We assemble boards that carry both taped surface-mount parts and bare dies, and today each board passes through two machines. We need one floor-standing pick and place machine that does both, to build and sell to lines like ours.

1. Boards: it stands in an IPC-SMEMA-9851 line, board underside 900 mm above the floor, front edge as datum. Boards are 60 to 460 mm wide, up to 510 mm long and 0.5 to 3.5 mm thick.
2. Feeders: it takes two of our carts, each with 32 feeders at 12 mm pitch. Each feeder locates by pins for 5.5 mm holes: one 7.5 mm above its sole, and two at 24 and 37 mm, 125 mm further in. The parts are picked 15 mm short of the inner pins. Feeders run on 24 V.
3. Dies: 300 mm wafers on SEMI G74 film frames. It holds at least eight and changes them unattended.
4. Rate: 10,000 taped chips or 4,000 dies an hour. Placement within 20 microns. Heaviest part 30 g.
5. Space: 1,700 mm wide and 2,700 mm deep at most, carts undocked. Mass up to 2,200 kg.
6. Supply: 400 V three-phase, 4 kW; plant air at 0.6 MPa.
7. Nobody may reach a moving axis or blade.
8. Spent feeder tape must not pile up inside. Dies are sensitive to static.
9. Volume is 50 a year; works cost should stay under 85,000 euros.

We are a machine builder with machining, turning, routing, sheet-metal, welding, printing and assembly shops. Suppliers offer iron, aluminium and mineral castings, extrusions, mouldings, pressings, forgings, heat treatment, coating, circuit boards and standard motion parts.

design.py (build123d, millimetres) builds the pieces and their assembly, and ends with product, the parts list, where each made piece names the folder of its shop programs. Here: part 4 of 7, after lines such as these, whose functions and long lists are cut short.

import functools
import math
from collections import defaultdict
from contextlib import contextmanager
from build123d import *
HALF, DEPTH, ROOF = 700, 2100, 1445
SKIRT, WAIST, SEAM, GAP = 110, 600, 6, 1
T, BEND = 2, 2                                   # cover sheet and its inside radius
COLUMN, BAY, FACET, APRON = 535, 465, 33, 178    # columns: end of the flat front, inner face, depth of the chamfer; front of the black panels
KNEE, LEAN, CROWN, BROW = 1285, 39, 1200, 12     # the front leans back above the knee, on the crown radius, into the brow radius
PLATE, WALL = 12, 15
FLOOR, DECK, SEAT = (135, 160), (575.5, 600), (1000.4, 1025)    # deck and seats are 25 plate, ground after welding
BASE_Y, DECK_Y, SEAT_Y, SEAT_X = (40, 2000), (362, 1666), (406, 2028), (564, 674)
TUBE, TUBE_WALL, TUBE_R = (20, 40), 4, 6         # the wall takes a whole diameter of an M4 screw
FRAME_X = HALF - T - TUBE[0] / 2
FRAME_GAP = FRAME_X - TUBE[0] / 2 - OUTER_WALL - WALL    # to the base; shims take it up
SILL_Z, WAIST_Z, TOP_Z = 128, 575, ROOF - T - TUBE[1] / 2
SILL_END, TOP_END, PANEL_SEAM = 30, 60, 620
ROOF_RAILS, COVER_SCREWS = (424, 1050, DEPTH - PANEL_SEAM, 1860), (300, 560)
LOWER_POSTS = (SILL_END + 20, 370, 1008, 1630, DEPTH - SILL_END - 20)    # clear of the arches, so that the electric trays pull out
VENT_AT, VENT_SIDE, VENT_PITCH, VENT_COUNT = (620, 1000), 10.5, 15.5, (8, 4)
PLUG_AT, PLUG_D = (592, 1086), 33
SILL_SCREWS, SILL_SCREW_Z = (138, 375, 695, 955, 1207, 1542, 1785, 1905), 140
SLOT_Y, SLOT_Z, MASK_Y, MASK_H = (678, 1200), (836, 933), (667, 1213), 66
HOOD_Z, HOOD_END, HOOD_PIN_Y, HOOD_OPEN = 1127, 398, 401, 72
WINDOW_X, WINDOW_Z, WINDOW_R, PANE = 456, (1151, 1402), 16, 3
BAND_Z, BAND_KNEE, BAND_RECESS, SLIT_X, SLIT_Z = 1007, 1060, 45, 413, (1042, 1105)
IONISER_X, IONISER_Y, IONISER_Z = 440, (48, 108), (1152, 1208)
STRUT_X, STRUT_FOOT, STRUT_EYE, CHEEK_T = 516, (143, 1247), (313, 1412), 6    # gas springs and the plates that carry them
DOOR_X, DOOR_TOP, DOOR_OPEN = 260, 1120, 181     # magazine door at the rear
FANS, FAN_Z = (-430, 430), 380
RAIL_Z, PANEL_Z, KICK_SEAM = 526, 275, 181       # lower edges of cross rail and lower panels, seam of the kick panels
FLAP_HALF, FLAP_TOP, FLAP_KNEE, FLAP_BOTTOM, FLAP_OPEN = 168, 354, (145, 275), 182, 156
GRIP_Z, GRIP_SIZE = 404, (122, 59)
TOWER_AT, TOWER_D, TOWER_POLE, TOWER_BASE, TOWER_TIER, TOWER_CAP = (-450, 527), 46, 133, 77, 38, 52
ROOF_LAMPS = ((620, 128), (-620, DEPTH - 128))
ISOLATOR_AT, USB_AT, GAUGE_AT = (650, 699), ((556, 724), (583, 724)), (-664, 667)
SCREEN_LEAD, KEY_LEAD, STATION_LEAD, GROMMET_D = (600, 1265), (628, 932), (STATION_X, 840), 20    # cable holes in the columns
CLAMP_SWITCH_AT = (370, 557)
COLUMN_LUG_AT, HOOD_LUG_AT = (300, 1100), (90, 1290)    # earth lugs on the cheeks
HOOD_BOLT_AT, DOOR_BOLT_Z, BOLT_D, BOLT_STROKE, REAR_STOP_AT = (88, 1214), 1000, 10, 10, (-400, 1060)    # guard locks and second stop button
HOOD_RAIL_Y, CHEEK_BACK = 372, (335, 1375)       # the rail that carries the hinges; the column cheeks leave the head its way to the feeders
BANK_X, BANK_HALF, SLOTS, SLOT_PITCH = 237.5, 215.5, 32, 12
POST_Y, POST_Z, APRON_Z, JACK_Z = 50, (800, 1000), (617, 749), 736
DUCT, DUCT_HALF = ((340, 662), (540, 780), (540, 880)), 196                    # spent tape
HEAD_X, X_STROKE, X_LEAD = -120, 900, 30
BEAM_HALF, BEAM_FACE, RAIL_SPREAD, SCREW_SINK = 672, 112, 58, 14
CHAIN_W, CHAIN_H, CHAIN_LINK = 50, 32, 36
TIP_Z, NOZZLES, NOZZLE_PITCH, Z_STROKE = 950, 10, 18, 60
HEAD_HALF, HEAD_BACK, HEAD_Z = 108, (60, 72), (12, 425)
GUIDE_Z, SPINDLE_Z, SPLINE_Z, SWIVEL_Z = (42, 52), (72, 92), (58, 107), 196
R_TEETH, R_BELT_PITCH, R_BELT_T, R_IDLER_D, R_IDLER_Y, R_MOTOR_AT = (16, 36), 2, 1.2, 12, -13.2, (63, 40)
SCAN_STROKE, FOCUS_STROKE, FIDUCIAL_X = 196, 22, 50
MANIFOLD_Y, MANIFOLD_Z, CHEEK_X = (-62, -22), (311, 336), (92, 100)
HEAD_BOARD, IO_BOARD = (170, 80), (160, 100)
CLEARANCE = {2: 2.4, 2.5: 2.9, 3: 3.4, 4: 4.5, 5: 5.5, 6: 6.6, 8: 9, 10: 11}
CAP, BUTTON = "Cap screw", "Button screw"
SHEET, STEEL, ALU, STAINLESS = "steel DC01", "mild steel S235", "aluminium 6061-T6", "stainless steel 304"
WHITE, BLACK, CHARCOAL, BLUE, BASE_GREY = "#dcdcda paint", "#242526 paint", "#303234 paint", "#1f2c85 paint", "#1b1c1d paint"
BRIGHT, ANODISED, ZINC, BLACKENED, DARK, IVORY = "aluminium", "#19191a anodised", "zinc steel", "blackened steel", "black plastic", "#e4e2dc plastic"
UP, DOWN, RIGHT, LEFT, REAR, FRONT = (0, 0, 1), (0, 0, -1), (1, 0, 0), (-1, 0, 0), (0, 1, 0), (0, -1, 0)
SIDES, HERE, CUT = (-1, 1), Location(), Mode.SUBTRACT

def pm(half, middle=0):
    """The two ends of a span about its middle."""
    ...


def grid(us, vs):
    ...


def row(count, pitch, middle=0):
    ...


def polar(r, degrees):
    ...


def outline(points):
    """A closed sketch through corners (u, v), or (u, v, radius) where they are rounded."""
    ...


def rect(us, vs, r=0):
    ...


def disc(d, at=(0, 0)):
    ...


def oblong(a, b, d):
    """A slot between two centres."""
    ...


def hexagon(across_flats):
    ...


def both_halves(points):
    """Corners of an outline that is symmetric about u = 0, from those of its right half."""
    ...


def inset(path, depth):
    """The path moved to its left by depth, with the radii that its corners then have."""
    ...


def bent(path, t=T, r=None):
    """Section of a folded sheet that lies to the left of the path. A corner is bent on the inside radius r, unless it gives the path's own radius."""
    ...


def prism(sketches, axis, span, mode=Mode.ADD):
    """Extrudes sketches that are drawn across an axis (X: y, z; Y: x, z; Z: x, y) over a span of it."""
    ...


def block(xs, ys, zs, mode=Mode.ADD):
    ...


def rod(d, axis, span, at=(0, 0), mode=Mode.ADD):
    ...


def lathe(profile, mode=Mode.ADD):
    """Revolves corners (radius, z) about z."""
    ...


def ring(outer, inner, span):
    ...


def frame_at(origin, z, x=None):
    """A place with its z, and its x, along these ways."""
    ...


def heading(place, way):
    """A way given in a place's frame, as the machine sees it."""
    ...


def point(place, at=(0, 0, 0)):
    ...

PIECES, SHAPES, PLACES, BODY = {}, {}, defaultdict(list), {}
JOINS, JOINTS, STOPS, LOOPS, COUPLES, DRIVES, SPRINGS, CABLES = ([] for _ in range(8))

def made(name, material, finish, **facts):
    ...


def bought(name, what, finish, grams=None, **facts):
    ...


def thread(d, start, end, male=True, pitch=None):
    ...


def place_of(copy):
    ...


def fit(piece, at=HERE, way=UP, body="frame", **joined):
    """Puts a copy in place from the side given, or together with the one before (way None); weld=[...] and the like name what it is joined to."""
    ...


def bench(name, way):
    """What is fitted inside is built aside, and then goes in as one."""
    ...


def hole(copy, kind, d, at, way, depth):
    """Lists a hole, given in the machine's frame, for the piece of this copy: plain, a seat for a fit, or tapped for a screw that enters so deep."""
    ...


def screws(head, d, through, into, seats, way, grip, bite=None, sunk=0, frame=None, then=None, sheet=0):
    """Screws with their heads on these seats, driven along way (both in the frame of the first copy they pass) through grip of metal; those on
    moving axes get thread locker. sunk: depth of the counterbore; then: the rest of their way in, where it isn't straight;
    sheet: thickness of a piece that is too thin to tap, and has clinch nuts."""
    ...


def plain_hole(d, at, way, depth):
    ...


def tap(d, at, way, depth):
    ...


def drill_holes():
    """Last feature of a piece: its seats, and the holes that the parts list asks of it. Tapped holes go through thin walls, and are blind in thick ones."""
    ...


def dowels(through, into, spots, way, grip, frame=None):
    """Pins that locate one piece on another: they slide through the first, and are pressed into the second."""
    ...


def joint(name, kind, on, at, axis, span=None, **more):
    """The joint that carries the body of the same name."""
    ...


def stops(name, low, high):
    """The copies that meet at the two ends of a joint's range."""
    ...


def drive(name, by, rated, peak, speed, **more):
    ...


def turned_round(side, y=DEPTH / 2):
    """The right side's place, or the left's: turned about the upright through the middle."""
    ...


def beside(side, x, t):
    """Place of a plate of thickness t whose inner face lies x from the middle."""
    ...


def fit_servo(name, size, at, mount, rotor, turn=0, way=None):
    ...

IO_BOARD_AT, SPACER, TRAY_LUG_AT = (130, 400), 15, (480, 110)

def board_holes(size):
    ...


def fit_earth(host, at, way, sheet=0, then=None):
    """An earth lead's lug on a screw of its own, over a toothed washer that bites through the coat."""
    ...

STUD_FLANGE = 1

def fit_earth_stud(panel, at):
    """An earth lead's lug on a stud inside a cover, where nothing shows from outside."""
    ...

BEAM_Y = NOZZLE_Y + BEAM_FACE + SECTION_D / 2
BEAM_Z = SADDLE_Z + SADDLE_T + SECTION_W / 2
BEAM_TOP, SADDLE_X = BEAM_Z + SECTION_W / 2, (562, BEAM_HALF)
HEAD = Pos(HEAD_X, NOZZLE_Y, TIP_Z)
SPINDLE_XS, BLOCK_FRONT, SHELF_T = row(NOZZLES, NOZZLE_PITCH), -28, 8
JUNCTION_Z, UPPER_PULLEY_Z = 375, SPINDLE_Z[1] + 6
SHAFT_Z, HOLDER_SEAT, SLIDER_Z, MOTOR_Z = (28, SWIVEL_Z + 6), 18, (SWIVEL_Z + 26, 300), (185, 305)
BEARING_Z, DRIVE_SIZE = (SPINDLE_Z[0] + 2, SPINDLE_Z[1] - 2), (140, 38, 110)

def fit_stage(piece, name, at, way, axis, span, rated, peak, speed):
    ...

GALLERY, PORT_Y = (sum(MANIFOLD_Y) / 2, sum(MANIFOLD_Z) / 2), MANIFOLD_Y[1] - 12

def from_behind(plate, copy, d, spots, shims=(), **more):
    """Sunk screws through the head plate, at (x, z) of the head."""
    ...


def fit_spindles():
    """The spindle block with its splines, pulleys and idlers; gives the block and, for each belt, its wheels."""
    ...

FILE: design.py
def fit_head(carrier):
    with bench("head", UP):
        holder, wheels, idlers = fit_spindles()
        with bench("guide plate", DOWN):
            guide = fit("Guide plate", HEAD, UP, "head")
            for x in SPINDLE_XS:
                fit("Spindle bush", HEAD * Pos(x, 0, 0), UP, "head", glue=[guide])
        plate = fit("Head plate", HEAD, REAR, "head")
        from_behind(plate, holder, 5, [(x, sum(SPINDLE_Z) / 2) for x in (-91.5, -20, 30, 91.5)])
        from_behind(plate, guide, 4, [(x, sum(GUIDE_Z) / 2) for x in row(3, 75)])
        for k, (s, face) in enumerate(((1, UPPER_PULLEY_Z + 22), (-1, SPLINE_Z[0] + 22))):
            at, rotor, lead = HEAD * Pos(s * R_MOTOR_AT[0], R_MOTOR_AT[1], face), f"turn motor {k + 1}", wheels[k][0]
            with bench(rotor, [(0, 0, 400)]):
                shelf = fit("Motor shelf", at, UP, "head")
                motor = fit_servo("Turn servo", 28, at * Rot(180, 0, 0), shelf, rotor, 90 * s)
                pinion = fit("Turn pinion", at * Pos(0, 0, -22), DOWN, rotor, clamp=[motor[1]])
            from_behind(plate, shelf, 3, [(x, face - SHELF_T / 2) for x in pm(5, s * R_MOTOR_AT[0])], [fit("Belt shim", at, [(0, 0, 400)], "head")], bite=4)
            strap = fit("Turn belt", HEAD * Pos(0, 0, face - 18) * Rot(0, 90 - 90 * s, 0), "wound", "head")
            joint(rotor, "hinge", "head", point(at), UP)
            for wheel in (pinion, *wheels[k][1:], *idlers[k]):
                COUPLES.append({"follows": BODY[wheel], "drive": BODY[lead], "between": [wheel, lead], "belt": strap,
                                **({"crossed": True} if wheel in idlers[k] else {})})
            drive(BODY[lead], motor, 0.095 * R_TEETH[1] / R_TEETH[0], 0.28 * R_TEETH[1] / R_TEETH[0], 1500)
        for k, x in enumerate(SPINDLE_XS, 1):
            at, lift, spindle = HEAD * Pos(x, 0, 0), f"lift {k}", f"spindle {k}"
            spring = fit("Return spring", at * Pos(0, 0, SPLINE_Z[1]), UP, spindle)
            SPRINGS.append({"copy": spring, "from": [f"turn {k}", point(at, (0, 0, SPLINE_Z[1]))], "to": [spindle, point(at, (0, 0, SWIVEL_Z))]})
            fit("Swivel", at, UP, lift)
            fit("Swivel rotor", at, None, spindle)
            case, slider = fit_stage("Lift motor", lift, at * Pos(0, 8, 0), UP, UP, (-Z_STROKE, 0), 8, 25, 1000)
            hole(slider, "tapped", 4, point(at, (0, 0, SLIDER_Z[0])), UP, 6)
            from_behind(plate, case, 3, [(x, z) for z in (MOTOR_Z[0] + 12, MOTOR_Z[1] - 12)])
            LOOPS.append({"between": [spindle, lift], "at": point(at, (0, 0, SWIVEL_Z + 12)), "axis": UP})
            socket = fit("Nozzle holder", at, DOWN, spindle)
            clip = fit("Nozzle clip", at, DOWN, spindle, clamp=[socket])
            fit("Nozzle", at, DOWN, spindle, clamp=[clip])
        case, slider = fit_stage("Scan stage", "scan", HEAD * frame_at((0, HEAD_BACK[0] - 20, 26), RIGHT, DOWN), [(-260, 0, 0)], RIGHT, (0, SCAN_STROKE), 12, 30, 1000)
        from_behind(plate, case, 3, [(x, 26) for x in row(3, 90)])
        camera = fit("Scan camera", HEAD * Pos(-SCAN_STROKE / 2, 0, 0), LEFT, "scan")
        screws(CAP, 3, camera, slider, [(0, 16, z) for z in (19, 33)], REAR, 10, sunk=4)
        with bench("camera plate", FRONT):
            mount = fit("Camera plate", HEAD, UP, "head")
            at = HEAD * Pos(FIDUCIAL_X, BLOCK_FRONT - 22, 0)
            case, slider = fit_stage("Focus stage", "focus", at, FRONT, UP, (-FOCUS_STROKE, 0), 40, 80, 50)
            screws(CAP, 3, mount, case, [(x, BLOCK_FRONT, z) for x, z in ((FIDUCIAL_X - 9, 104), (FIDUCIAL_X + 9, 126))], FRONT, 6)
            camera = fit("Fiducial camera", at * Pos(0, -23, 0), FRONT, "focus")
            screws(CAP, 3, camera, slider, [(x, -15, z) for x, z in ((-10, 96), (10, 136))], REAR, 30)
            sensor = fit("Height sensor", HEAD * Pos(-FIDUCIAL_X, BLOCK_FRONT - 6, 0), FRONT, "head")
            screws(CAP, 3, sensor, mount, [(x, -15, z) for x, z in ((-15, 70), (15, 110))], REAR, 15, sunk=3)
        screws(CAP, 4, mount, holder, [(x, BLOCK_FRONT - 6, sum(SPINDLE_Z) / 2) for x in row(3, 86)], REAR, 6)
        at = HEAD * frame_at((0, HEAD_BACK[0], HEAD_Z[1] - HEAD_BOARD[1] / 2 - 4), FRONT)
        for x, y in board_holes(HEAD_BOARD):
            fit("Short spacer", at * Pos(x, y, 0), UP, "head")
        board = fit("Valve board", at * Pos(0, 0, SPACER), UP, "head")
        for x, y in board_holes(HEAD_BOARD):
            fit("Long spacer", at * Pos(x, y, SPACER + 1.6), UP, "head")
        shield = fit("Board shield", at * Pos(0, 0, SPACER + 26.6), UP, "head")
        screws(CAP, 3, [shield, board], plate, [(x, y, T) for x, y in board_holes(HEAD_BOARD)], DOWN, T + 26.6 + SPACER)
        with bench("manifold", FRONT):
            manifold = fit("Manifold", HEAD, UP, "head")
            for s, piece in zip(SIDES, ("Gallery plug", "Hose cartridge")):
                fit(piece, HEAD * frame_at((s * CHEEK_X[0], *GALLERY), (-s, 0, 0)), (s, 0, 0), "head", glue=[manifold])
            for k, x in enumerate(SPINDLE_XS):
                at = HEAD * frame_at((x, PORT_Y, MANIFOLD_Z[0]), DOWN)
                fit("Hose fitting", at, None if k else DOWN, "head")
                hole(manifold, "tapped", 5, point(at), UP, 5)
            valves = fit("Valve bank", HEAD * Pos(0, 0, MANIFOLD_Z[1]), UP, "head")
            screws(CAP, 3, valves, manifold, [(x, y, 6) for x, y in grid(pm(3 * NOZZLE_PITCH), (MANIFOLD_Y[0] + 7, MANIFOLD_Y[1] - 6))], DOWN, 6)
            screws(CAP, 4, fit("Head cover", HEAD, FRONT, "head"), manifold, [(x, MANIFOLD_Y[0] - T, MANIFOLD_Z[1] - 8) for x in pm(68)], REAR, T, bite=4)
            cheeks = [fit("Head cheek", HEAD * beside(s, CHEEK_X[0], CHEEK_X[1] - CHEEK_X[0]), (s, 0, 0), "head") for s in SIDES]
            for s, cheek in zip(SIDES, cheeks):
                screws(CAP, 3, cheek, manifold, [(s * CHEEK_X[1], y, GALLERY[1] - 4) for y in pm(14, GALLERY[0])], (-s, 0, 0), CHEEK_X[1] - CHEEK_X[0], bite=4,
                       frame=HEAD)
        for s, cheek in zip(SIDES, cheeks):
            from_behind(plate, cheek, 4, [(s * sum(CHEEK_X) / 2, z) for z in (280, 328)])
        screws(CAP, 3, fit("Head drive", HEAD, REAR, "head"), plate, [(x, HEAD_BACK[1] + 3, JUNCTION_Z) for x in pm(DRIVE_SIZE[0] / 2 + 8)], FRONT, 3, bite=6)
        screws(CAP, 4, fit("Chain arm", HEAD, UP, "head"), plate, [(x, sum(HEAD_BACK) / 2, HEAD_Z[1] + 4) for x in pm(66)], DOWN, 4)
    screws(CAP, 6, plate, carrier, [(x, HEAD_BACK[0], z) for x, z in grid(pm(98), pm(20, BEAM_Z - TIP_Z))], REAR, HEAD_BACK[1] - HEAD_BACK[0])
    dowels(plate, carrier, [(x, HEAD_BACK[0], BEAM_Z - TIP_Z) for x in pm(100)], REAR, HEAD_BACK[1] - HEAD_BACK[0])



BRACKET_T, TONGUE = 5, 24
X_CHAIN_Z = (BEAM_TOP + T + CHAIN_H / 2, TIP_Z + HEAD_Z[1] - BRACKET_T - CHAIN_H / 2)
Y_CHAIN_X, Y_CHAIN_Z, Y_CHAIN_FIXED, Y_CHAIN_BEND, X_CHAIN_FIXED, X_CHAIN_BEND = -645, (1258, 1384), 1250, 1380, 0, -330
X_CHAIN_RUNS, Y_CHAIN_RUNS = (X_CHAIN_FIXED - X_CHAIN_BEND, HEAD_X - X_CHAIN_BEND), (Y_CHAIN_BEND - Y_CHAIN_FIXED, Y_CHAIN_BEND - BEAM_Y)
X_CHAIN, Y_CHAIN = Pos(X_CHAIN_BEND, BEAM_Y, 0), Pos(Y_CHAIN_X, Y_CHAIN_BEND, 0) * Rot(0, 0, -90)


def cable_chain(name, runs, levels, grams):
    """A chain in the x-z plane: it bends round x = 0 on the -x side, and the last links of its lower and upper runs lie at these x."""
    what, h = f"cable chain {CHAIN_W} x {CHAIN_H}, nylon, with end brackets", CHAIN_H / 2

    @bought(name, what, "#151617 plastic", grams, material="PA6")
    def make_links():
        r, middle, (low, high) = (levels[1] - levels[0]) / 2, sum(levels) / 2, [x + 12 for x in runs]
        band = outline([(low, levels[0] - h), (low, levels[0] + h), (h - r, levels[0] + h, r - h), (h - r, levels[1] - h, r - h), (high, levels[1] - h),
                        (high, levels[1] + h), (-r - h, levels[1] + h, r + h), (-r - h, levels[0] - h, r + h)])
        links = [Pos(x, z) for z, end in zip(levels, runs) for x in range(round(end), 8, -CHAIN_LINK)]
        links += [Pos(0, middle) * Rot(0, 0, a) * Pos(0, r) for a in row(6, 30, 90)]
        with BuildPart() as p:
            for ys in ((-CHAIN_W / 2, 4 - CHAIN_W / 2), (CHAIN_W / 2 - 4, CHAIN_W / 2)):
                prism(band.cut(*[at * disc(9) for at in links]), "Y", ys)
            prism([at * rect(pm(8), pm(1.5, v)) for at in links for v in pm(h - 2.5)], "Y", pm(CHAIN_W / 2 - 4))
            block((low - 6, low + TONGUE), pm(CHAIN_W / 2), (levels[0] - h, levels[0] - h + 3))
            drill_holes()
        return p.part

    @bought(name + " end", what, ZINC)
    def make_end():
        with BuildPart() as p:
            prism(rect(pm(12, runs[1]), pm(CHAIN_W / 2), 2), "Z", (levels[1] + h, levels[1] + h + BRACKET_T))
            drill_holes()
        return p.part
    return make_links, make_end


make_x_chain, make_x_chain_end = cable_chain("X chain", X_CHAIN_RUNS, X_CHAIN_Z, 600)
make_y_chain, make_y_chain_end = cable_chain("Y chain", Y_CHAIN_RUNS, Y_CHAIN_Z, 800)


@made("X trough", SHEET, BLACK)
def make_x_trough():
    h = CHAIN_W / 2 + 5
    with BuildPart() as p:
        prism(bent([(-h, 18), (-h, 0), (h, 0), (h, 18)]), "X", (-545, X_CHAIN_FIXED + 70))
        drill_holes()
    return p.part


@made("Y trough", SHEET, BLACK)
def make_y_trough():
    wall, low = TUBE[0] / 2 - FRAME_X, Y_CHAIN_Z[0] - CHAIN_H / 2 - T
    with BuildPart() as p:
        prism(bent([(wall, low + 60), (wall, low), (Y_CHAIN_X + 32, low), (Y_CHAIN_X + 32, low + 18)]), "Y", (Y_CHAIN_FIXED - 40, DEPTH - TOP_END - 4))
        drill_holes()
    return p.part


@made("Chain post", STEEL, ZINC)
def make_chain_post():
    under, x = Y_CHAIN_Z[1] + CHAIN_H / 2 + BRACKET_T, Y_CHAIN_X + 38
    with BuildPart() as p:
        prism(bent([(-BEAM_HALF, under), (x, under), (x, BEAM_TOP), (x + 48, BEAM_TOP)], 4), "Y", pm(24))
        drill_holes()
    return p.part


def fit_chain(name, at, runs, levels, under, arm, sheet=0):
    """under lists what the screws of the fixed end pass and, last, enter."""
    *passed, bed = under
    links, end = fit(name, at, "threaded", BODY[bed]), fit(name + " end", at, None, BODY[arm])
    screws(BUTTON, 4, [links, *passed], bed, [(runs[0] + TONGUE + 2, y, levels[0] - CHAIN_H / 2 + 3) for y in pm(17)], DOWN, 3 + T * len(passed), bite=5, sheet=sheet)
    screws(BUTTON, 4, arm, end, [(runs[1], y, levels[1] + CHAIN_H / 2 + BRACKET_T + 4) for y in pm(17)], DOWN, 4, bite=4, frame=at)


def fit_chains(frame):
    at = Pos(0, BEAM_Y, 0)
    trough = fit("X trough", at * Pos(0, 0, BEAM_TOP), REAR, "beam")
    screws(BUTTON, 4, trough, "Beam-1", [(x, 0, T) for x in (-535, X_CHAIN_FIXED + 56)], DOWN, T)
    post = fit("Chain post", at, REAR, "beam")
    screws(CAP, 5, post, "Beam-1", [(Y_CHAIN_X + 72, y, BEAM_TOP + 4) for y in pm(12)], DOWN, 4)
    tray = fit("Y trough", way=RIGHT)
    for y in (DEPTH - PANEL_SEAM, DEPTH - TOP_END - 20):
        screws(BUTTON, 4, tray, frame["Upper post", -1, y], [(TUBE[0] / 2 - FRAME_X + T, y, Y_CHAIN_Z[0] + 30)], LEFT, T, bite=TUBE_WALL)
    fit_chain("X chain", X_CHAIN, X_CHAIN_RUNS, X_CHAIN_Z, [trough, "Beam-1"], "Chain arm-1")
    fit_chain("Y chain", Y_CHAIN, Y_CHAIN_RUNS, Y_CHAIN_Z, [tray], post, T)


# ======== Cover frame: welded tube, lowered over base and gantry

def tube(axis, span, sizes):
    prism(rect(pm(sizes[0] / 2), pm(sizes[1] / 2), TUBE_R), axis, span)
    prism(rect(pm(sizes[0] / 2 - TUBE_WALL), pm(sizes[1] / 2 - TUBE_WALL), TUBE_R - TUBE_WALL), axis, span, CUT)
    drill_holes()


@made("Sill rail", STEEL, BASE_GREY)
def make_sill_rail():
    with BuildPart() as p:
        tube("Y", pm(DEPTH / 2 - SILL_END), TUBE)
    return p.part


@made("Waist rail", STEEL, BASE_GREY)
def make_waist_rail():
    with BuildPart() as p:
        tube("Y", pm(DEPTH / 2 - SILL_END), TUBE)
    return p.part


@made("Top rail", STEEL, BASE_GREY)
def make_top_rail():
    with BuildPart() as p:
        tube("Y", pm(DEPTH / 2 - TOP_END), TUBE)
    return p.part


@made("Lower post", STEEL, BASE_GREY)
def make_lower_post():
    with BuildPart() as p:
        tube("Z", (SILL_Z + TUBE[1] / 2, WAIST_Z - TUBE[1] / 2), TUBE)
    return p.part


@made("Upper post", STEEL, BASE_GREY)
def make_upper_post():
    with BuildPart() as p:
        tube("Z", (WAIST_Z + TUBE[1] / 2, TOP_Z - TUBE[1] / 2), TUBE)
    return p.part


@made("Roof rail", STEEL, BASE_GREY)
def make_roof_rail():
    with BuildPart() as p:
        tube("X", pm(FRAME_X - TUBE[0] / 2), TUBE[::-1])
    return p.part


@bought("Frame shim", "pack of steel shim washers 6.6 x 24, 4 thick in all", ZINC)
def make_frame_shim():
    with BuildPart() as p:
        ring(24, CLEARANCE[6], (0, FRAME_GAP))
    return p.part


def fit_cover_frame():
    frame = {}
    with bench("cover frame", UP):
        for s in SIDES:
            def member(piece, y, z, **joined):
                frame[piece, s, y] = fit(piece, Pos(s * FRAME_X, y, z) * Rot(0, 0, 90 - 90 * s), **joined)
                return frame[piece, s, y]

            sill = member("Sill rail", DEPTH / 2, SILL_Z)
            lower = [member("Lower post", y, 0, weld=[sill]) for y in LOWER_POSTS]
            waist = member("Waist rail", DEPTH / 2, WAIST_Z, weld=lower)
            upper = [member("Upper post", y, 0, weld=[waist]) for y in (TOP_END + 20, PANEL_SEAM, DEPTH - PANEL_SEAM, DEPTH - TOP_END - 20)]
            member("Top rail", DEPTH / 2, TOP_Z, weld=upper)
        for y in ROOF_RAILS:
            frame[y] = fit("Roof rail", Pos(0, y, ROOF - T - TUBE[0] / 2), weld=[frame["Top rail", s, DEPTH / 2] for s in SIDES])
    for s, wall in zip(SIDES, ("Outer wall-1", "Outer wall-2")):
        rail, spots = frame["Waist rail", s, DEPTH / 2], grid((-800, -280, 280, 800), (-4,))
        for k, (y, z) in enumerate(spots):
            fit("Frame shim", place_of(rail) * frame_at((-TUBE[0] / 2, y, z), LEFT), None if k else UP)
        screws(CAP, 6, rail, wall, [(TUBE_WALL - TUBE[0] / 2, y, z) for y, z in spots], LEFT, TUBE_WALL + FRAME_GAP, sunk=TUBE[0] - TUBE_WALL)
    fit_earth_stud(frame["Lower post", 1, LOWER_POSTS[2]], frame_at((FRAME_X, LOWER_POSTS[2] - TUBE[1] / 2, 400), FRONT, LEFT))
    return frame


# ======== White covers

def front_line(top_end, low):
    """Outer face of columns, hood and rear cover from the side: along the roof, round the brow and the crown, then straight down."""
    return [(top_end, ROOF), (LEAN, ROOF, BROW), (0, KNEE, CROWN), (0, low)]


def on_crown(x, z):
    """A place on the curved part of a column's front, with its z outward."""
    start = KNEE - CROWN * math.tan(math.atan2(LEAN, ROOF - KNEE) / 2)
    out = math.sqrt(CROWN ** 2 - (z - start) ** 2)
    return frame_at((x, CROWN - out, z), (0, -out / CROWN, (z - start) / CROWN))


def column_line():
    """Outer face of a column from above: inner return, chamfer, start of the flat front."""
    return [(BAY, APRON - T), (BAY, FACET), (COLUMN, 0)]


def upper_column(side):
    low, edge = WAIST + SEAM / 2, COLUMN + GAP
    prism(bent(front_line(PANEL_SEAM - GAP / 2, low)), "X", (edge, HALF))
    prism(bent([*column_line(), (edge + 1, 0)]), "Z", (low, BAND_KNEE - 3))
    chamfer = Plane((BAY, FACET, 0), (COLUMN - BAY, -FACET, 0), (-FACET, BAY - COLUMN, 0))
    wide = math.hypot(COLUMN - BAY, FACET) - 3
    extrude(chamfer * outline([(-200, BAND_Z - 4), (4, BAND_Z - 4), (wide, BAND_KNEE - 3), (-200, BAND_KNEE - 3)]), amount=200, both=True, mode=CUT)
    block(pm(5, BAY), (POST_Y + 20, APRON), (POST_Z[0], BAND_Z), CUT)
    vents = grid(row(VENT_COUNT[0], VENT_PITCH, VENT_AT[0]), row(VENT_COUNT[1], VENT_PITCH, VENT_AT[1]))
    prism([disc(PLUG_D - 5, PLUG_AT), *[rect(pm(VENT_SIDE / 2, x), pm(VENT_SIDE / 2, z)) for x, z in vents]], "Y", (0, T), CUT)
    if side < 0:
        mirror(about=Plane.YZ, mode=Mode.REPLACE)


@made("Upper column right", SHEET, WHITE)
def make_upper_column_right():
    with BuildPart() as p:
        upper_column(1)
        prism([rect(pm(22.5, ISOLATOR_AT[0]), pm(22.5, ISOLATOR_AT[1])), disc(GROMMET_D, KEY_LEAD), *[rect(pm(5, x), pm(10, z)) for x, z in USB_AT]], "Y", (0, T), CUT)
        rod(16, "Z", (ROOF - T, ROOF), ROOF_LAMPS[0], CUT)
        extrude(on_crown(*SCREEN_LEAD) * disc(GROMMET_D), amount=2 * T, both=True, mode=CUT)
        drill_holes()
    return p.part


@made("Upper column left", SHEET, WHITE)
def make_upper_column_left():
    with BuildPart() as p:
        upper_column(-1)
        prism([rect(pm(20, GAUGE_AT[0]), pm(14, GAUGE_AT[1])), disc(GROMMET_D + 8, STATION_LEAD)], "Y", (0, T), CUT)
        drill_holes()
    return p.part


@made("Corner side", SHEET, WHITE, inside=BLACK)
def make_corner_side():
    with BuildPart() as p:
        prism(outline([*inset(front_line(PANEL_SEAM - GAP / 2, WAIST + SEAM / 2), T), (PANEL_SEAM - GAP / 2, WAIST + SEAM / 2)]), "X", (0, T))
        drill_holes()
    return p.part


@made("Column cheek", STEEL, WHITE)
def make_column_cheek():
    low = BAND_KNEE - 2
    with BuildPart() as p:
        prism(outline([*inset(front_line(HOOD_END, low), T), (CHEEK_BACK[0], low, 10), (*CHEEK_BACK, 20), (HOOD_END, CHEEK_BACK[1] + 25, 10)]), "X", (0, CHEEK_T))
        tap(6, (0, *STRUT_FOOT), RIGHT, CHEEK_T)    # for the gas spring
        drill_holes()
    return p.part


@made("Lower column", SHEET, WHITE)
def make_lower_column():
    with BuildPart() as p:
        prism(bent([*column_line(), (HALF, 0), (HALF, SILL_END - GAP)]), "Z", pm((WAIST - SEAM / 2 - SKIRT) / 2))
        drill_holes()
    return p.part


def lower_side(side):
    top, ends = WAIST - SEAM / 2, (SILL_END, DEPTH - SILL_END - TUBE[1] - GAP)
    prism(bent([(HALF, SKIRT), (HALF, top), (HALF - TUBE[0], top)]), "Y", ends)
    gaps = ((0, TOP_END + TUBE[1] + 1), pm(21, PANEL_SEAM), pm(21, DEPTH - PANEL_SEAM), (DEPTH - TOP_END - TUBE[1] - 1, DEPTH))
    prism([rect((160, 1830), (0, SKIRT + 18)), *[rect(ys, (top - 2 * T - BEND, top)) for ys in gaps]], "X", (HALF - TUBE[0], HALF), CUT)
    if side < 0:
        mirror(about=Plane.YZ, mode=Mode.REPLACE)
    drill_holes()


@made("Lower side right", SHEET, WHITE)
def make_lower_side_right():
    with BuildPart() as p:
        lower_side(1)
    return p.part


@made("Lower side left", SHEET, WHITE)
def make_lower_side_left():
    with BuildPart() as p:
        lower_side(-1)
    return p.part


def slot_panel(side):
    prism(bent([(HALF, WAIST + SEAM / 2), (HALF, ROOF), (HALF - 24, ROOF)]), "Y", pm(DEPTH / 2 - PANEL_SEAM - GAP / 2, DEPTH / 2))
    top = SLOT_Z[1] + MASK_H - 9
    prism([rect(SLOT_Y, (SLOT_Z[0] - 30, SLOT_Z[1] + 30), 3), rect((MASK_Y[1] + 8, DEPTH - PANEL_SEAM - 15), (top - 3, top))], "X", (HALF - T, HALF), CUT)
    if side < 0:
        mirror(about=Plane.YZ, mode=Mode.REPLACE)
    drill_holes()


@made("Slot panel right", SHEET, WHITE, inside=BLACK)
def make_slot_panel_right():
    with BuildPart() as p:
        slot_panel(1)
    return p.part


@made("Slot panel left", SHEET, WHITE, inside=BLACK)
def make_slot_panel_left():
    with BuildPart() as p:
        slot_panel(-1)
    return p.part


MASK_HALF, MASK_EAR = (MASK_Y[1] - MASK_Y[0]) / 2, 18


@made("Slot mask", SHEET, WHITE)
def make_slot_mask():
    with BuildPart() as p:
        half, (edge, back) = MASK_HALF + MASK_EAR, pm(MASK_H / 2)
        prism(outline(both_halves([(half, edge, 4), (half, edge + MASK_EAR, 4), (MASK_HALF, edge + MASK_EAR, 2), (MASK_HALF, back, 1)])), "X", pm(T / 2))
        prism(oblong(*[(0, z) for z in pm(22)], 4), "X", pm(T / 2), CUT)
        drill_holes()
    return p.part


@made("Roof", SHEET, WHITE, inside=BLACK)
def make_roof():
    front, notch, edge = 2 * HOOD_PIN_Y - HOOD_END, PANEL_SEAM + GAP / 2, HALF - 24 - GAP / 2
    with BuildPart() as p:
        prism(outline(both_halves([(COLUMN, front), (COLUMN, notch), (edge, notch), (edge, DEPTH - notch)])), "Z", (ROOF - T, ROOF))
        rod(GROMMET_D, "Z", (ROOF - T, ROOF), TOWER_AT, CUT)
        drill_holes()
    return p.part


DOOR_Z = (WAIST + 40, DOOR_TOP)


@made("Rear cover", SHEET, WHITE, inside=BLACK)
def make_rear_cover():
    with BuildPart() as p:
        prism(bent(front_line(PANEL_SEAM - GAP / 2, WAIST + SEAM / 2)), "X", pm(HALF))
        prism([rect(pm(DOOR_X), DOOR_Z, 6), disc(22.3, REAR_STOP_AT)], "Y", (0, T), CUT)
        rod(16, "Z", (ROOF - T, ROOF), ROOF_LAMPS[0], CUT)
        drill_holes()
    return p.part


@made("Rear door", SHEET, WHITE, inside=BLACK)
def make_rear_door():
    with BuildPart() as p:
        prism(rect(pm(DOOR_X - 2), (DOOR_Z[0] + 2, DOOR_Z[1] - 2), 4), "Y", (0, T))
        prism([rect(pm(150), (900, 1060), 15), grip_opening((-150, 780))], "Y", (0, T), CUT)
        drill_holes()
    return p.part


GLAZING = "PC"    # antistatic grade


@made("Door pane", GLAZING, "clear")
def make_door_pane():
    with BuildPart() as p:
        prism(rect(pm(175), (885, 1075), 10), "Y", (T, T + PANE))
        drill_holes()
    return p.part


@bought("Pane washer", "shoulder washer for M4, flange 12 x 1, sleeve 5.5 x 2", ZINC)
def make_pane_washer():
    """Its sleeve stands on the stud's flange, so that the nut doesn't squeeze the pane."""
    with BuildPart() as p:
        ring(12, 4.3, (0, 1))
        ring(5.5, 4.3, (STUD_FLANGE - PANE, 0))
    return p.part


@bought("Pane nut", "ISO4032 M4", ZINC)
def make_pane_nut():
    with BuildPart() as p:
        prism(hexagon(7), "Z", (0, 3.2))
        rod(4, "Z", (0, 3.2), mode=CUT)
    return p.part


def fit_pane(piece, at, way, studs):
    """A pane on studs (host, place) inside its cover; wide holes let it grow."""
    body = BODY[studs[0][0]]
    for host, place in studs:
        fit("Weld stud M4", place, heading(place, UP), body, weld=[host])
    pane = fit(piece, at, way, body)
    for _, place in studs:
        hole(pane, "plain", 7, point(place, (0, 0, -0.5)), heading(place, UP), PANE + 1)
        fit("Pane washer", place * Pos(0, 0, PANE), [heading(place, (0, 0, 20))], body)
        fit("Pane nut", place * Pos(0, 0, PANE + 1), [heading(place, (0, 0, 20))], body)


GUARD_LOCK = "guard lock with a bistable solenoid bolt, stroke 10, holds 2000 N, two monitored channels, 24 V 6 W"


@bought("Guard lock", GUARD_LOCK, "#b3161c plastic", 380)
def make_guard_lock():
    with BuildPart() as p:
        prism(rect((-18, 87), pm(18), 2), "Z", (-35, 0))
        rod(BOLT_D + 0.1, "Z", (-20, 0), mode=CUT)
        rod(BOLT_D + 4.1, "Z", (-24, BOLT_STROKE - 20), mode=CUT)
        drill_holes()
    return p.part


@bought("Guard bolt", GUARD_LOCK, "steel", 20)
def make_guard_bolt():
    r = BOLT_D / 2
    with BuildPart() as p:
        lathe([(0, -24), (r + 2, -24), (r + 2, -20), (r, -20), (r, 4), (r - 1, 5), (0, 5)])
    return p.part


def fit_guard_lock(name, at, way):
    pair = [fit("Guard lock", at, way), fit("Guard bolt", at, None, name)]
    joint(name, "slide", "frame", point(at), heading(at, UP), (0, BOLT_STROKE))
    stops(name, pair, pair)
    drive(name, pair, 15, 15, 200)
    return pair[0]


@made("Door keeper", STEEL, ZINC)
def make_door_keeper():
    x = 8 - DOOR_X
    with BuildPart() as p:
        prism(bent([(x, 36), (x, T), (x + 40, T)], 3), "Z", pm(20, DOOR_BOLT_Z))
        plain_hole(BOLT_D + 1.5, (x, T + 18, DOOR_BOLT_Z), RIGHT, 3)
        drill_holes()
    return p.part


@bought("Door switch", "two-channel door switch with a magnetic catch of 30 N, 24 V", DARK, 90)
def make_door_switch():
    with BuildPart() as p:
        prism(rect((-DOOR_X - 30, -DOOR_X + 15), pm(30, 900), 3), "Y", (T, T + 12))
        drill_holes()
    return p.part


INLETS = {"mains": (-480, 260), "air": (-340, 260)}


@made("Rear skirt", SHEET, WHITE)
def make_rear_skirt():
    half = [(HALF - 10, 0), (HALF, SILL_END - GAP), (HALF, SILL_END + TUBE[1])]
    with BuildPart() as p:
        prism(bent([*[(-x, y) for x, y in half[::-1]], *half]), "Z", (SKIRT, WAIST - SEAM / 2))
        slots = [rect(pm(4, x + dx), pm(46, FAN_Z), 3.9) for x in FANS for dx in row(7, 13)]
        prism([*slots, *[disc(20.4, at) for at in INLETS.values()]], "Y", (0, T), CUT)
        drill_holes()
    return p.part


@bought("Fan", "fan 120 x 25, 24 V 5 W", DARK, 200)
def make_fan():
    with BuildPart() as p:
        prism(rect(pm(60), pm(60), 6), "Y", (0, 25))
        rod(114, "Y", (0, 25), mode=CUT)
        rod(44, "Y", (2, 25))
        prism([rect(pm(58), pm(3)), rect(pm(3), pm(58))], "Y", (21, 25))
        drill_holes()
    return p.part


@bought("Gland", "cable gland M20x1.5", DARK, 20, threads=[thread(20, (0, 0, 0), (0, 0, -10), pitch=1.5)])
def make_gland():
    with BuildPart() as p:
        prism(hexagon(24), "Z", (0, 6))
        lathe([(0, -10), (10, -10), (10, 6), (11, 6), (11, 24, 4), (0, 24)])
        rod(13, "Z", (-10, 24), mode=CUT)
    return p.part


@bought("Gland nut", "locknut M20x1.5", DARK, 4, threads=[thread(20, (0, 0, -T), (0, 0, -T - 5), False, 1.5)])
def make_gland_nut():
    with BuildPart() as p:
        prism(hexagon(26), "Z", (-T - 5, -T))
        rod(20, "Z", (-T - 5, -T), mode=CUT)
    return p.part


# Butt hinges: the pin lies along x, the leaves lie flat under it, the fixed one toward +y
HINGES = {"large": dict(long=60, leaf=30, knuckle=5, hole=(20, 21), screw=4), "small": dict(long=24, leaf=16, knuckle=3.5, hole=(6.5, 11.5), screw=3)}


def hinge_leaf(size, fixed):
    h = HINGES[size]
    k, third, way = h["knuckle"], h["long"] / 6, 1 if fixed else -1
    spans = [(-3 * third, -third), (third, 3 * third)] if fixed else [pm(third - 0.1)]
    block(pm(3 * third), sorted((way * (k + 0.5), way * h["leaf"])), (-k, T - k))
    for span in spans:
        rod(2 * k - 0.2, "X", span)
        block(span, sorted((0, way * (k + 0.5))), (-k, T - k))
    rod(k + 0.1 * (not fixed), "X", pm(3 * third), mode=Mode.ADD if fixed else CUT)
    drill_holes()


@bought("Hinge", "butt hinge 60 x 60", "black paint", 45)
def make_hinge():
    with BuildPart() as p:
        hinge_leaf("large", True)
    return p.part


@bought("Hinge leaf", "butt hinge 60 x 60", "black paint", 35)
def make_hinge_leaf():
    with BuildPart() as p:
        hinge_leaf("large", False)
    return p.part


@bought("Flap hinge", "butt hinge 24 x 32", "black paint", 7)
def make_flap_hinge():
    with BuildPart() as p:
        hinge_leaf("small", True)
    return p.part


@bought("Flap hinge leaf", "butt hinge 24 x 32", "black paint", 6)
def make_flap_hinge_leaf():
    with BuildPart() as p:
        hinge_leaf("small", False)
    return p.part


def fit_hinge(name, size, at, fixed, moving, fold=0):
    """A hinge on the outside of two pieces; fixed and moving list what its screws pass and, last, enter. Gives a screw of each leaf."""
    h, out, heads = HINGES[size], heading(at, UP), []
    leaves = fit(name, at, out, BODY[fixed[-1]]), fit(name + " leaf", at * Rot(-fold, 0, 0), None, BODY[moving[-1]])
    for leaf, way, stack in zip(leaves, (1, -1), (fixed, moving)):
        seats = [(x, way * h["hole"][1], T - h["knuckle"]) for x in pm(h["hole"][0])]
        heads.append(screws(BUTTON, h["screw"], [leaf, *stack[:-1]], stack[-1], seats, DOWN, T * len(stack), TUBE_WALL, sheet=T * (len(stack) == 1))[0])
    return heads


def snap_body(us, vs, depth):
    """Body of a panel part behind its bezel, along y, with a barb above and below that catches behind the sheet."""
    prism(rect(us, vs), "Y", (0, depth))
    for v, way in zip(vs, SIDES):
        prism(outline([(T, v), (T, v + way * 0.6), (T + 4, v)]), "X", pm((us[1] - us[0]) / 4, sum(us) / 2))


def grip_opening(at):
    return rect(pm(49.1, at[0]), pm(17.1, at[1]))


@bought("Grip", "recessed snap-in pull 122 x 59", "#2a2b2c plastic", 35, material="PA6")
def make_grip():
    with BuildPart() as p:
        prism(rect(pm(GRIP_SIZE[0] / 2), pm(GRIP_SIZE[1] / 2), 2), "Y", (-2, 0))
        snap_body(pm(49), pm(17), 11)
        prism(rect(pm(46), pm(14), 2), "Y", (-2, 9), CUT)
    return p.part


@bought("Grommet", "rubber grommet for a hole of 20 in 2 mm sheet", "black rubber", material="rubber")
def make_grommet():
    r = GROMMET_D / 2
    with BuildPart() as p:
        lathe([(r - 2.5, -T - 1.5), (r + 0.8, -T - 1.5), (r + 0.8, -T), (r, -T), (r, 0), (r + 2.5, 0), (r + 2.5, 1.5, 0.7), (r - 2.5, 1.5)])
    return p.part

@bought("Hood switch", "inductive safety switch, two channels, 24 V", DARK, 30)
def make_hood_switch():
    with BuildPart() as p:
        prism(rect((IONISER_Y[1] + 4, IONISER_Y[1] + 29), (1135, 1190), 2), "X", (COLUMN + GAP - 13, COLUMN + GAP))    # senses the hood's cheek
        drill_holes()
    return p.part


@bought("Plug cap", "snap-in hole plug 28", "#cfcfcd plastic", 3, material="PA6")
def make_plug_cap():
    r = (PLUG_D - 5) / 2 - 0.1
    with BuildPart() as p:
        lathe([(0, 2.5), (PLUG_D / 2 - 3, 2), (PLUG_D / 2, 0), (r, 0), (r, -T), (r + 0.6, -T), (r - 0.4, -T - 5), (r - 1.4, -T - 5), (r - 1.4, 0), (0, 0)])
    return p.part


@bought("USB socket", "snap-in USB panel socket", DARK, 6, material="PA6")
def make_usb_socket():
    with BuildPart() as p:
        prism(rect(pm(7), pm(13), 1), "Y", (-1.5, 0))
        snap_body(pm(4.9), pm(9.9), 20)
        prism(rect(pm(2.7), pm(6.5)), "Y", (-1.5, 9), CUT)
    return p.part


@bought("Pressure gauge", "snap-in digital pressure switch, 1 MPa, 24 V", "#8b8d8e plastic", 45, material="PA6")
def make_pressure_gauge():
    with BuildPart() as p:
        prism(rect(pm(26), pm(19), 4), "Y", (-5, 0))
        snap_body(pm(19.9), pm(13.9), 28)
        prism([rect(pm(17), (-5, 12), 1), *[rect(pm(4, x), (-13, -9), 1) for x in row(3, 12)]], "Y", (-5, -3.5), CUT)
    return p.part


@bought("Isolator", "rotary isolator, 3 poles, 500 V 32 A", "#a9aaa8 plastic", 220)
def make_isolator():
    with BuildPart() as p:
        prism(rect(pm(34), pm(34), 3), "Y", (-5, 0))
        prism(rect(pm(22), pm(22)), "Y", (0, 60))
        rod(8.1, "Y", (-5, 20), mode=CUT)
        drill_holes()
    return p.part


@bought("Isolator knob", "rotary isolator, 3 poles, 500 V 32 A", "#101010 plastic", 30)
def make_isolator_knob():
    with BuildPart() as p:
        rod(62, "Y", (-20, -5))
        prism(rect(pm(29), pm(7), 5), "Y", (-36, -20))
        rod(8, "Y", (-5, 20))
    return p.part


def lamp_tier(high, d=TOWER_D):
    lathe([(0, 0), (d / 2, 0), (d / 2, high - 1), (d / 2 - 1, high), (0, high)])


TOWER = "signal tower 46, red, amber and green LED tiers, 24 V 3 W"


@bought("Tower pole", TOWER, BRIGHT, 150)
def make_tower_pole():
    with BuildPart() as p:
        lathe([(7, 1.8), (13, 1.8), (13, 0), (32, 0), (32, 3), (10, 3), (10, TOWER_POLE), (7, TOWER_POLE)])
        drill_holes()
    return p.part


@bought("Tower base", TOWER, "white plastic", 90)
def make_tower_base():
    with BuildPart() as p:
        lamp_tier(TOWER_BASE)
    return p.part


@bought("Tower green", TOWER, "#0f9a55 plastic", 35)
def make_tower_green():
    with BuildPart() as p:
        lamp_tier(TOWER_TIER)
    return p.part


@bought("Tower amber", TOWER, "#ee7412 plastic", 35)
def make_tower_amber():
    with BuildPart() as p:
        lamp_tier(TOWER_TIER)
    return p.part


@bought("Tower red", TOWER, "#c8161d plastic", 35)
def make_tower_red():
    with BuildPart() as p:
        lamp_tier(TOWER_TIER)
    return p.part


@bought("Tower buzzer", TOWER, "white plastic", 50)
def make_tower_buzzer():
    with BuildPart() as p:
        lamp_tier(TOWER_CAP)
    return p.part


@bought("Roof lamp", "LED beacon 42, clear lens, 24 V 1 W", "#e6e6ea plastic", 80)
def make_roof_lamp():
    with BuildPart() as p:
        ribs = [corner for z in range(52, 80, 6) for corner in ((21, z), (20, z + 1), (21, z + 2))]
        lathe([(0, 0), (21, 0), *ribs, (21, 83, 2), (0, 83)])
        drill_holes()
    return p.part


def fit_roof_lamp(cover):
    lamp = fit("Roof lamp", place_of(cover) * Pos(*ROOF_LAMPS[0], ROOF))
    screws(BUTTON, 4, cover, lamp, [(ROOF_LAMPS[0][0] + dx, ROOF_LAMPS[0][1], ROOF - T) for dx in pm(14.5)], UP, T)


def fit_sides(frame):
    middle = DEPTH / 2
    for s, hand in zip(SIDES, ("left", "right")):
        out, inward, x = (s, 0, 0), (-s, 0, 0), s * HALF
        heads = [(s * FRAME_X, y, WAIST_Z + TUBE[1] / 2) for y in row(3, 700, middle)]    # the panel hangs on these heads, and comes off with the upper covers in place
        screws(CAP, 3, [], frame["Waist rail", s, middle], heads, DOWN, 0, frame=HERE)
        with bench(hand + " lower side", [(0, 0, 4), (s * 200, 0, 0)]):
            panel = fit("Lower side " + hand)
            fit_earth_stud(panel, frame_at((x - s * T, 800, 330), inward, REAR))
        for at in heads:
            hole(panel, "plain", 6, at, UP, T)
        screws(BUTTON, 4, panel, frame["Sill rail", s, middle], [(x, y, SILL_SCREW_Z - 2) for y in SILL_SCREWS], inward, T)
        with bench(hand + " slot panel", out):
            panel = fit("Slot panel " + hand)
            fit_earth_stud(panel, frame_at((x - s * T, 900, 680), inward, UP))
        screws(BUTTON, 4, panel, frame["Top rail", s, middle], [(s * (FRAME_X - 1), y, ROOF) for y in pm(330, middle)], DOWN, T)
        for y, dy in ((PANEL_SEAM, 10), (DEPTH - PANEL_SEAM, -10)):
            screws(BUTTON, 4, panel, frame["Upper post", s, y], [(x, y + dy, WAIST + 40)], inward, T)
        for z, turn in ((SLOT_Z[0] - MASK_H / 2, 180), (SLOT_Z[1] + MASK_H / 2, 0)):
            mask = fit("Slot mask", Pos(x + s * T / 2, sum(MASK_Y) / 2, z) * Rot(turn, 0, 0), out)
            screws(CAP, 4, mask, panel, [(s * T / 2, y, (MASK_EAR - MASK_H) / 2) for y in pm(MASK_HALF + MASK_EAR / 2)], inward, T, sheet=T)
        column = fit("Lower column", Pos(0, 0, (SKIRT + WAIST - SEAM / 2) / 2) * Rot(0, 90 - 90 * s, 0), FRONT)
        screws(BUTTON, 4, column, f"Leg wall-{1 + (s > 0)}", [(BAY, 120, z) for z in pm(190)], RIGHT, T)
        screws(BUTTON, 4, column, f"Column post-{1 + (s > 0)}", [(COLUMN + 4 + PLATE / 2, 0, z) for z in pm(226)], REAR, T)


def fit_columns(frame):
    for s, hand in zip(SIDES, ("left", "right")):
        with bench(hand + " column", FRONT):
            column = fit("Upper column " + hand)
            side = fit("Corner side", beside(s, HALF - T, T), REAR, weld=[column])
            cheek = fit("Column cheek", beside(s, COLUMN + GAP, CHEEK_T), REAR, weld=[column])
            at = frame_at((s * (COLUMN + GAP + CHEEK_T), *COLUMN_LUG_AT), (s, 0, 0), (0, -s, 0))
            fit_earth(cheek, at, [(s * 20, 0, 0), (0, 500, 0)], then=[(0, 500, 0)])
            fit("Plug cap", frame_at((s * PLUG_AT[0], 0, PLUG_AT[1]), FRONT), FRONT, snap=[column])
            if s > 0:
                fit_roof_lamp(column)
                for at in (on_crown(*SCREEN_LEAD), frame_at((KEY_LEAD[0], 0, KEY_LEAD[1]), FRONT)):
                    fit("Grommet", at, FRONT, snap=[column])
                screws(CAP, 3, fit("Hood switch", way=LEFT), cheek, [(COLUMN + GAP - 13, IONISER_Y[1] + 17, z) for z in (1145, 1180)], RIGHT, 13, bite=3)
                at = frame_at((COLUMN + GAP + CHEEK_T, *HOOD_BOLT_AT), LEFT, REAR)
                screws(CAP, 4, cheek, fit_guard_lock("hood bolt", at, [(20, 0, 0), (0, 600, 0)]), [(x, 0, CHEEK_T) for x in (42, 77)], DOWN, CHEEK_T, frame=at)
                hole(cheek, "plain", BOLT_D + 1, point(at), LEFT, CHEEK_T)
        screws(BUTTON, 4, column, frame["Top rail", s, DEPTH / 2], [(s * FRAME_X, y, ROOF) for y in COVER_SCREWS], DOWN, T)
        screws(BUTTON, 4, side, frame["Upper post", s, PANEL_SEAM], [(s * HALF, PANEL_SEAM - 10, WAIST + 40)], (-s, 0, 0), T, frame=HERE)
    for x, z in USB_AT:
        fit("USB socket", Pos(x, 0, z), FRONT, snap=[column])
    fit("Pressure gauge", Pos(GAUGE_AT[0], 0, GAUGE_AT[1]), FRONT, snap=["Upper column left-1"])
    at = Pos(ISOLATOR_AT[0], 0, ISOLATOR_AT[1])
    isolator = fit("Isolator", at, FRONT)
    knob = fit("Isolator knob", at, None, "isolator")
    screws(BUTTON, 3, isolator, column, [(x, -5, z) for x, z in grid(pm(28), pm(28))], REAR, 5, bite=6, sheet=T)
    joint("isolator", "hinge", "frame", point(at), REAR, (0, 90), holds_by=[knob, isolator])


def fit_rear(frame):
    back = turned_round(-1)
    with bench("rear skirt", REAR):
        skirt = fit("Rear skirt", back)
        fit_earth_stud(skirt, back * frame_at((-560, T, 330), REAR))
        for x in FANS:
            fan = fit("Fan", back * Pos(x, T, FAN_Z), FRONT)
            screws(BUTTON, 4, skirt, fan, [(x + dx, 0, FAN_Z + dz) for dx, dz in grid(pm(52.5), pm(52.5))], REAR, T)
        for x, z in INLETS.values():
            fit("Gland", back * frame_at((x, 0, z), FRONT), REAR)
            fit("Gland nut", back * frame_at((x, 0, z), FRONT), FRONT)
    with bench("rear cover", REAR):
        cover = fit("Rear cover", back)
        sides = [fit("Corner side", back * beside(-s, HALF - T, T), FRONT, weld=[cover]) for s in SIDES]
        fit_roof_lamp(cover)
        switch = fit("Door switch", back, FRONT)
        screws(BUTTON, 4, cover, switch, [(-DOOR_X - 16, 0, z) for z in pm(18, 900)], REAR, T)
        lock = fit_guard_lock("door bolt", back * frame_at((-DOOR_X - 1, T + 18, DOOR_BOLT_Z), RIGHT, UP), FRONT)
        screws(BUTTON, 4, cover, lock, [(-DOOR_X - 19, 0, DOOR_BOLT_Z + z) for z in (25, 70)], REAR, T)
        for piece, way in (("Stop plate", REAR), ("Stop button", REAR), ("Stop nut", FRONT)):
            fit(piece, back * frame_at((REAR_STOP_AT[0], 0, REAR_STOP_AT[1]), FRONT), way)
        fit_earth_stud(cover, back * frame_at((DOOR_X + 70, T, 880), REAR))
    for s, side in zip(SIDES, sides):
        post = frame["Lower post", s, DEPTH - SILL_END - 20]
        screws(BUTTON, 4, skirt, post, [(s * HALF, point(place_of(post))[1], z) for z in (200, 500)], (-s, 0, 0), T, frame=HERE)
        screws(BUTTON, 4, cover, frame["Top rail", s, DEPTH / 2], [(-s * FRAME_X, y, ROOF) for y in COVER_SCREWS], DOWN, T)
        screws(BUTTON, 4, side, frame["Upper post", s, DEPTH - PANEL_SEAM], [(s * HALF, DEPTH - PANEL_SEAM + 10, WAIST + 40)], (-s, 0, 0), T, frame=HERE)
    with bench("door", REAR):
        door = fit("Rear door", back, body="door")
        fit_pane("Door pane", back, FRONT, [(door, back * frame_at((x, T, z), REAR)) for x, z in grid(pm(163), (910, 1050))])
        screws(BUTTON, 3, door, fit("Door keeper", back, FRONT, "door"), [(32 - DOOR_X, 0, z) for z in pm(10, DOOR_BOLT_Z)], REAR, T, bite=4)
        fit_earth_stud(door, back * frame_at((DOOR_X - 25, T, 880), REAR))
        fit("Grip", back * Pos(-150, 0, 780), REAR, "door", snap=[door])
    pins = [back * frame_at((DOOR_X - 1, -HINGES["large"]["knuckle"], z), FRONT, DOWN) for z in (720, 1040)]
    for pin in pins:
        fit_hinge("Hinge", "large", pin, [cover], [door])
    joint("door", "hinge", "frame", point(pins[0]), UP, (0, DOOR_OPEN))
    stops("door", [door, switch], [door, cover])


def fit_roof(frame):
    roof = fit("Roof")
    for y, dy in zip(ROOF_RAILS, (0, 0, -10)):
        screws(BUTTON, 4, roof, frame[y], [(x, y + dy, ROOF) for x in row(3, 500)], DOWN, T)
    fit("Grommet", Pos(*TOWER_AT, ROOF), snap=[roof])
    pole = fit("Tower pole", Pos(*TOWER_AT, ROOF))
    z = ROOF + TOWER_POLE
    for piece, high in (("base", TOWER_BASE), ("green", TOWER_TIER), ("amber", TOWER_TIER), ("red", TOWER_TIER), ("buzzer", TOWER_CAP)):
        fit("Tower " + piece, Pos(*TOWER_AT, z), None)
        z += high
    screws(BUTTON, 4, pole, roof, [(*polar(27, a), 3) for a in (90, 210, 330)], DOWN, 3, sheet=T)


# ======== Black panels under the feeder banks

@made("Kick strip", SHEET, BLACK)
def make_kick_strip():
    with BuildPart() as p:
        prism(rect(pm(BAY), (SKIRT, KICK_SEAM - GAP)), "Y", (DECK_Y[0] - T, DECK_Y[0]))
        drill_holes()
    return p.part


@made("Kick panel", SHEET, BLACK)
def make_kick_panel():
    with BuildPart() as p:
        prism(rect(pm(BAY), (KICK_SEAM + GAP, DECK[0] - 2)), "Y", (DECK_Y[0] - T, DECK_Y[0]))
        drill_holes()
    return p.part


@made("Waste chute", SHEET, BLACK)
def make_waste_chute():
    """Takes the cut tape from under the blades, and narrows to the opening behind the flap."""
    wall, lip, (narrow, wide) = DECK_Y[0] - T, (APRON + T + 4, PANEL_Z + 16), (FLAP_HALF - 14, DUCT_HALF)
    slope, long = Plane((0, *lip), RIGHT, (0, lip[1] - 500, wall - lip[0])), math.dist(lip, (wall, 500)) - 14
    with BuildPart() as p:
        prism(bent([lip, (wall, 500), (wall, 550)]), "X", pm(wide))
        for s in SIDES:
            extrude(slope * outline([(s * narrow, 0), (s * wide, 0), (s * wide, long)]), amount=2 * T, both=True, mode=CUT)
            edge = Vector(s * (wide - narrow), long)
            side = Plane(Vector(s * narrow, 0) + edge.normalized() * 40, edge.cross(Vector(UP)) * s, edge * -s)
            extrude(slope.location * side.location * bent([(-4, 0), (T + BEND, 0), (T + BEND, 24)]), amount=-s * (edge.length - 44))
        drill_holes()
    return p.part


@made("Panel stay", SHEET, ZINC)
def make_panel_stay():
    wall = DECK_Y[0] - T
    with BuildPart() as p:
        prism(bent([(APRON - 8, PANEL_Z - T), (wall, PANEL_Z - T), (wall, PANEL_Z + 40)]), "X", pm(29))
        drill_holes()
    return p.part


@made("Cross rail", SHEET, BLACK)
def make_cross_rail():
    with BuildPart() as p:
        prism(rect(pm(BAY - GAP), (RAIL_Z + GAP, WAIST), 1), "Y", (APRON, APRON + T))
        prism([disc(10, (x, CLAMP_SWITCH_AT[1])) for x in pm(CLAMP_SWITCH_AT[0])], "Y", (APRON, APRON + T), CUT)    # leads
        drill_holes()
    return p.part


@made("Lower panel", SHEET, BLACK)
def make_lower_panel():
    half, top = BANK_HALF + PLATE - GAP, RAIL_Z - GAP
    with BuildPart() as p:
        prism(bent([(APRON, top), (APRON, PANEL_Z), (APRON + 16, PANEL_Z)]), "X", pm(half + 4))
        prism([grip_opening((0, GRIP_Z)), rect(pm(FLAP_HALF - 8), (PANEL_Z + 14, FLAP_TOP - 10), 3)], "Y", (APRON, APRON + T), CUT)
        prism([rect(pm(5, x), (APRON - 1, APRON + 20)) for x in pm(FLAP_HALF - 1)], "Z", (PANEL_Z, PANEL_Z + 2 * T + BEND), CUT)
        drill_holes()
    return p.part


FLAP_PIN = (APRON - HINGES["small"]["knuckle"], FLAP_TOP + 2)
FLAP_SLOPE = round(math.degrees(math.atan2(APRON - FLAP_KNEE[0], FLAP_TOP - FLAP_KNEE[1])))


@made("Waste flap", SHEET, BLACK)
def make_waste_flap():
    k, (cos, sin) = HINGES["small"]["knuckle"], polar(1, FLAP_SLOPE)
    slope = lambda run: (FLAP_PIN[0] + k * cos - run * sin, FLAP_PIN[1] - k * sin - run * cos)
    top, knee = slope(6), slope((FLAP_PIN[1] - FLAP_KNEE[1]) / cos)
    with BuildPart() as p:
        prism(bent([top, knee, (knee[0], FLAP_BOTTOM)]), "X", pm(FLAP_HALF - T - BEND))
        prism(bent([(-FLAP_HALF, 235), (-FLAP_HALF, knee[0]), (FLAP_HALF, knee[0]), (FLAP_HALF, 235)]), "Z", (FLAP_BOTTOM, knee[1] - 6))
        for x in (-FLAP_HALF, FLAP_HALF - T):
            prism(outline([(knee[0] + T + BEND, knee[1] - 6), (APRON, knee[1] - 6), (APRON, FLAP_TOP - 14), (APRON - 2, FLAP_TOP - 14)]), "X", (x, x + T))
        drill_holes()
    return p.part


FLAP_SWITCH_X, FLAP_SWITCH_Y, FLAP_SWITCH_H = (FLAP_HALF - T - 59, FLAP_HALF - T - 4), APRON + 10, 20


@bought("Flap switch", "inductive safety switch, two channels, range 8, 24 V", DARK, 30)
def make_flap_switch():
    """Under a lower panel's edge, behind the flap, whose side it senses: the open flap bares the way to the tape cutter."""
    with BuildPart() as p:
        prism(rect(FLAP_SWITCH_X, (FLAP_SWITCH_Y - 6, FLAP_SWITCH_Y + 14), 2), "Z", (PANEL_Z - FLAP_SWITCH_H, PANEL_Z))
        drill_holes()
    return p.part


@bought("Clamp switch", "feeder cart clamp switch, three keys, 24 V", "#161718 plastic", 50)
def make_clamp_switch():
    with BuildPart() as p:
        prism(rect((-12, 28), pm(29), 3), "Y", (-6, 0))
        drill_holes()
    return p.part


@bought("Clamp key", "feeder cart clamp switch, three keys, 24 V", "white plastic", 2)
def make_clamp_key():
    with BuildPart() as p:
        rod(16, "Y", (-11, -6))
    return p.part


@bought("Clamp lamp", "feeder cart clamp switch, three keys, 24 V", "white plastic", 2)
def make_clamp_lamp():
    with BuildPart() as p:
        prism(rect((12, 26), pm(7), 1), "Y", (-10, -6))
    return p.part


def fit_front_panels():
    wall = DECK_Y[0] - T
    strip, panel = fit("Kick strip", way=FRONT), fit("Kick panel", way=FRONT)
    screws(BUTTON, 5, strip, "Floor plate-1", [(x, wall, sum(FLOOR) / 2) for x in row(5, 203)], REAR, T, bite=10)
    screws(BUTTON, 4, panel, "Front wall-1", [(x, wall, z) for x, z in grid(pm(440), (205, 540))], REAR, T)
    stay = fit("Panel stay", way=FRONT)
    screws(BUTTON, 4, [stay, panel], "Front wall-1", [(x, wall - T, PANEL_Z + 24) for x in pm(16)], REAR, 2 * T)
    rail = fit("Cross rail", way=FRONT)
    screws(BUTTON, 5, rail, "Front tie-1", [(x, APRON, 558) for x in row(3, 408)], REAR, T, bite=10)
    for s, name in zip(SIDES, ("left flap", "right flap")):
        at = Pos(s * CLAMP_SWITCH_AT[0], APRON, CLAMP_SWITCH_AT[1]) * Rot(0, 90 + 90 * s, 0)
        switch = fit("Clamp switch", at, FRONT)
        fit("Clamp lamp", at, None)
        for z in pm(18):
            fit("Clamp key", at * Pos(0, 0, z), None)
        screws(BUTTON, 3, [switch, rail], "Front tie-1", [(20, -6, z) for z in pm(21)], REAR, 6 + T, bite=4)
        at = Pos(s * (BANK_X - 4), 0, 0)
        chute = fit("Waste chute", at, [(0, -20, 0), (0, 0, -70), (0, -500, 0)])
        screws(BUTTON, 4, [chute, panel], "Front wall-1", [(x, wall - T, 530) for x in pm(110)], REAR, 2 * T, then=[(0, -100, 0), (0, 0, -90), (0, -400, 0)])
        lower = fit("Lower panel", at, FRONT)
        fit("Grip", at * Pos(0, APRON, GRIP_Z), FRONT, snap=[lower])
        screws(BUTTON, 5, lower, "Front tie-1", [(x, APRON, RAIL_Z - 15) for x in pm(158)], REAR, T, bite=10)
        seats = [(x, FLAP_SWITCH_Y, PANEL_Z - 16) for x in pm(17.5, sum(FLAP_SWITCH_X) / 2)]
        screws(CAP, 3, fit("Flap switch", at, DOWN), lower, seats, UP, 16, sunk=FLAP_SWITCH_H - 16, sheet=T)
        flap = fit("Waste flap", at, FRONT, name)
        for x in pm(FLAP_HALF - 17):
            heads = fit_hinge("Flap hinge", "small", at * frame_at((x, *FLAP_PIN), FRONT), [lower], [flap], FLAP_SLOPE)
        joint(name, "hinge", "frame", point(at, (0, *FLAP_PIN)), LEFT, (0, FLAP_OPEN), holds_by="hand")
        stops(name, [flap, lower], heads[::-1])


# ======== Hood with its blue band

HOOD_HALF = COLUMN - GAP / 2
CHEEK_FACE = HOOD_HALF - CHEEK_T


@made("Hood", SHEET, CHARCOAL)
def make_hood():
    with BuildPart() as p:
        prism(bent([*front_line(HOOD_END, HOOD_Z), (BAND_RECESS, HOOD_Z)]), "X", pm(HOOD_HALF))
        extrude(on_crown(0, sum(WINDOW_Z) / 2) * rect(pm(WINDOW_X), pm((WINDOW_Z[1] - WINDOW_Z[0]) / 2 + 1), WINDOW_R), amount=20, both=True, mode=CUT)
        block(pm(WINDOW_X - WINDOW_R), (0, BAND_RECESS), (HOOD_Z, WINDOW_Z[0] + WINDOW_R), CUT)
        drill_holes()
    return p.part


@made("Hood sill", SHEET, CHARCOAL)
def make_hood_sill():
    with BuildPart() as p:
        prism(bent([(0, WINDOW_Z[0] - 1), (0, HOOD_Z), (BAND_RECESS, HOOD_Z)]), "X", pm(WINDOW_X - WINDOW_R))    # welded in after rolling and ground flush
        drill_holes()
    return p.part


@made("Hood cheek", STEEL, CHARCOAL)
def make_hood_cheek():
    inside = inset(front_line(HOOD_END - 8, HOOD_Z + 2 * T + BEND), T)
    with BuildPart() as p:
        prism(outline([*inside, (IONISER_Y[1], inside[-1][1], 10), (IONISER_Y[1], 1340, 30), (HOOD_END - 8, 1405, 10)]), "X", (0, CHEEK_T))
        tap(6, (0, *STRUT_EYE), RIGHT, CHEEK_T)    # for the gas spring
        plain_hole(BOLT_D + 1.5, (0, *HOOD_BOLT_AT), RIGHT, CHEEK_T)    # for the guard lock
        drill_holes()
    return p.part


@made("Hood rail", STEEL, CHARCOAL)
def make_hood_rail():
    """Welded under the rear edge, it takes the gas springs' force from the cheeks to the hinges."""
    with BuildPart() as p:
        tube("X", pm(CHEEK_FACE), TUBE[::-1])
    return p.part
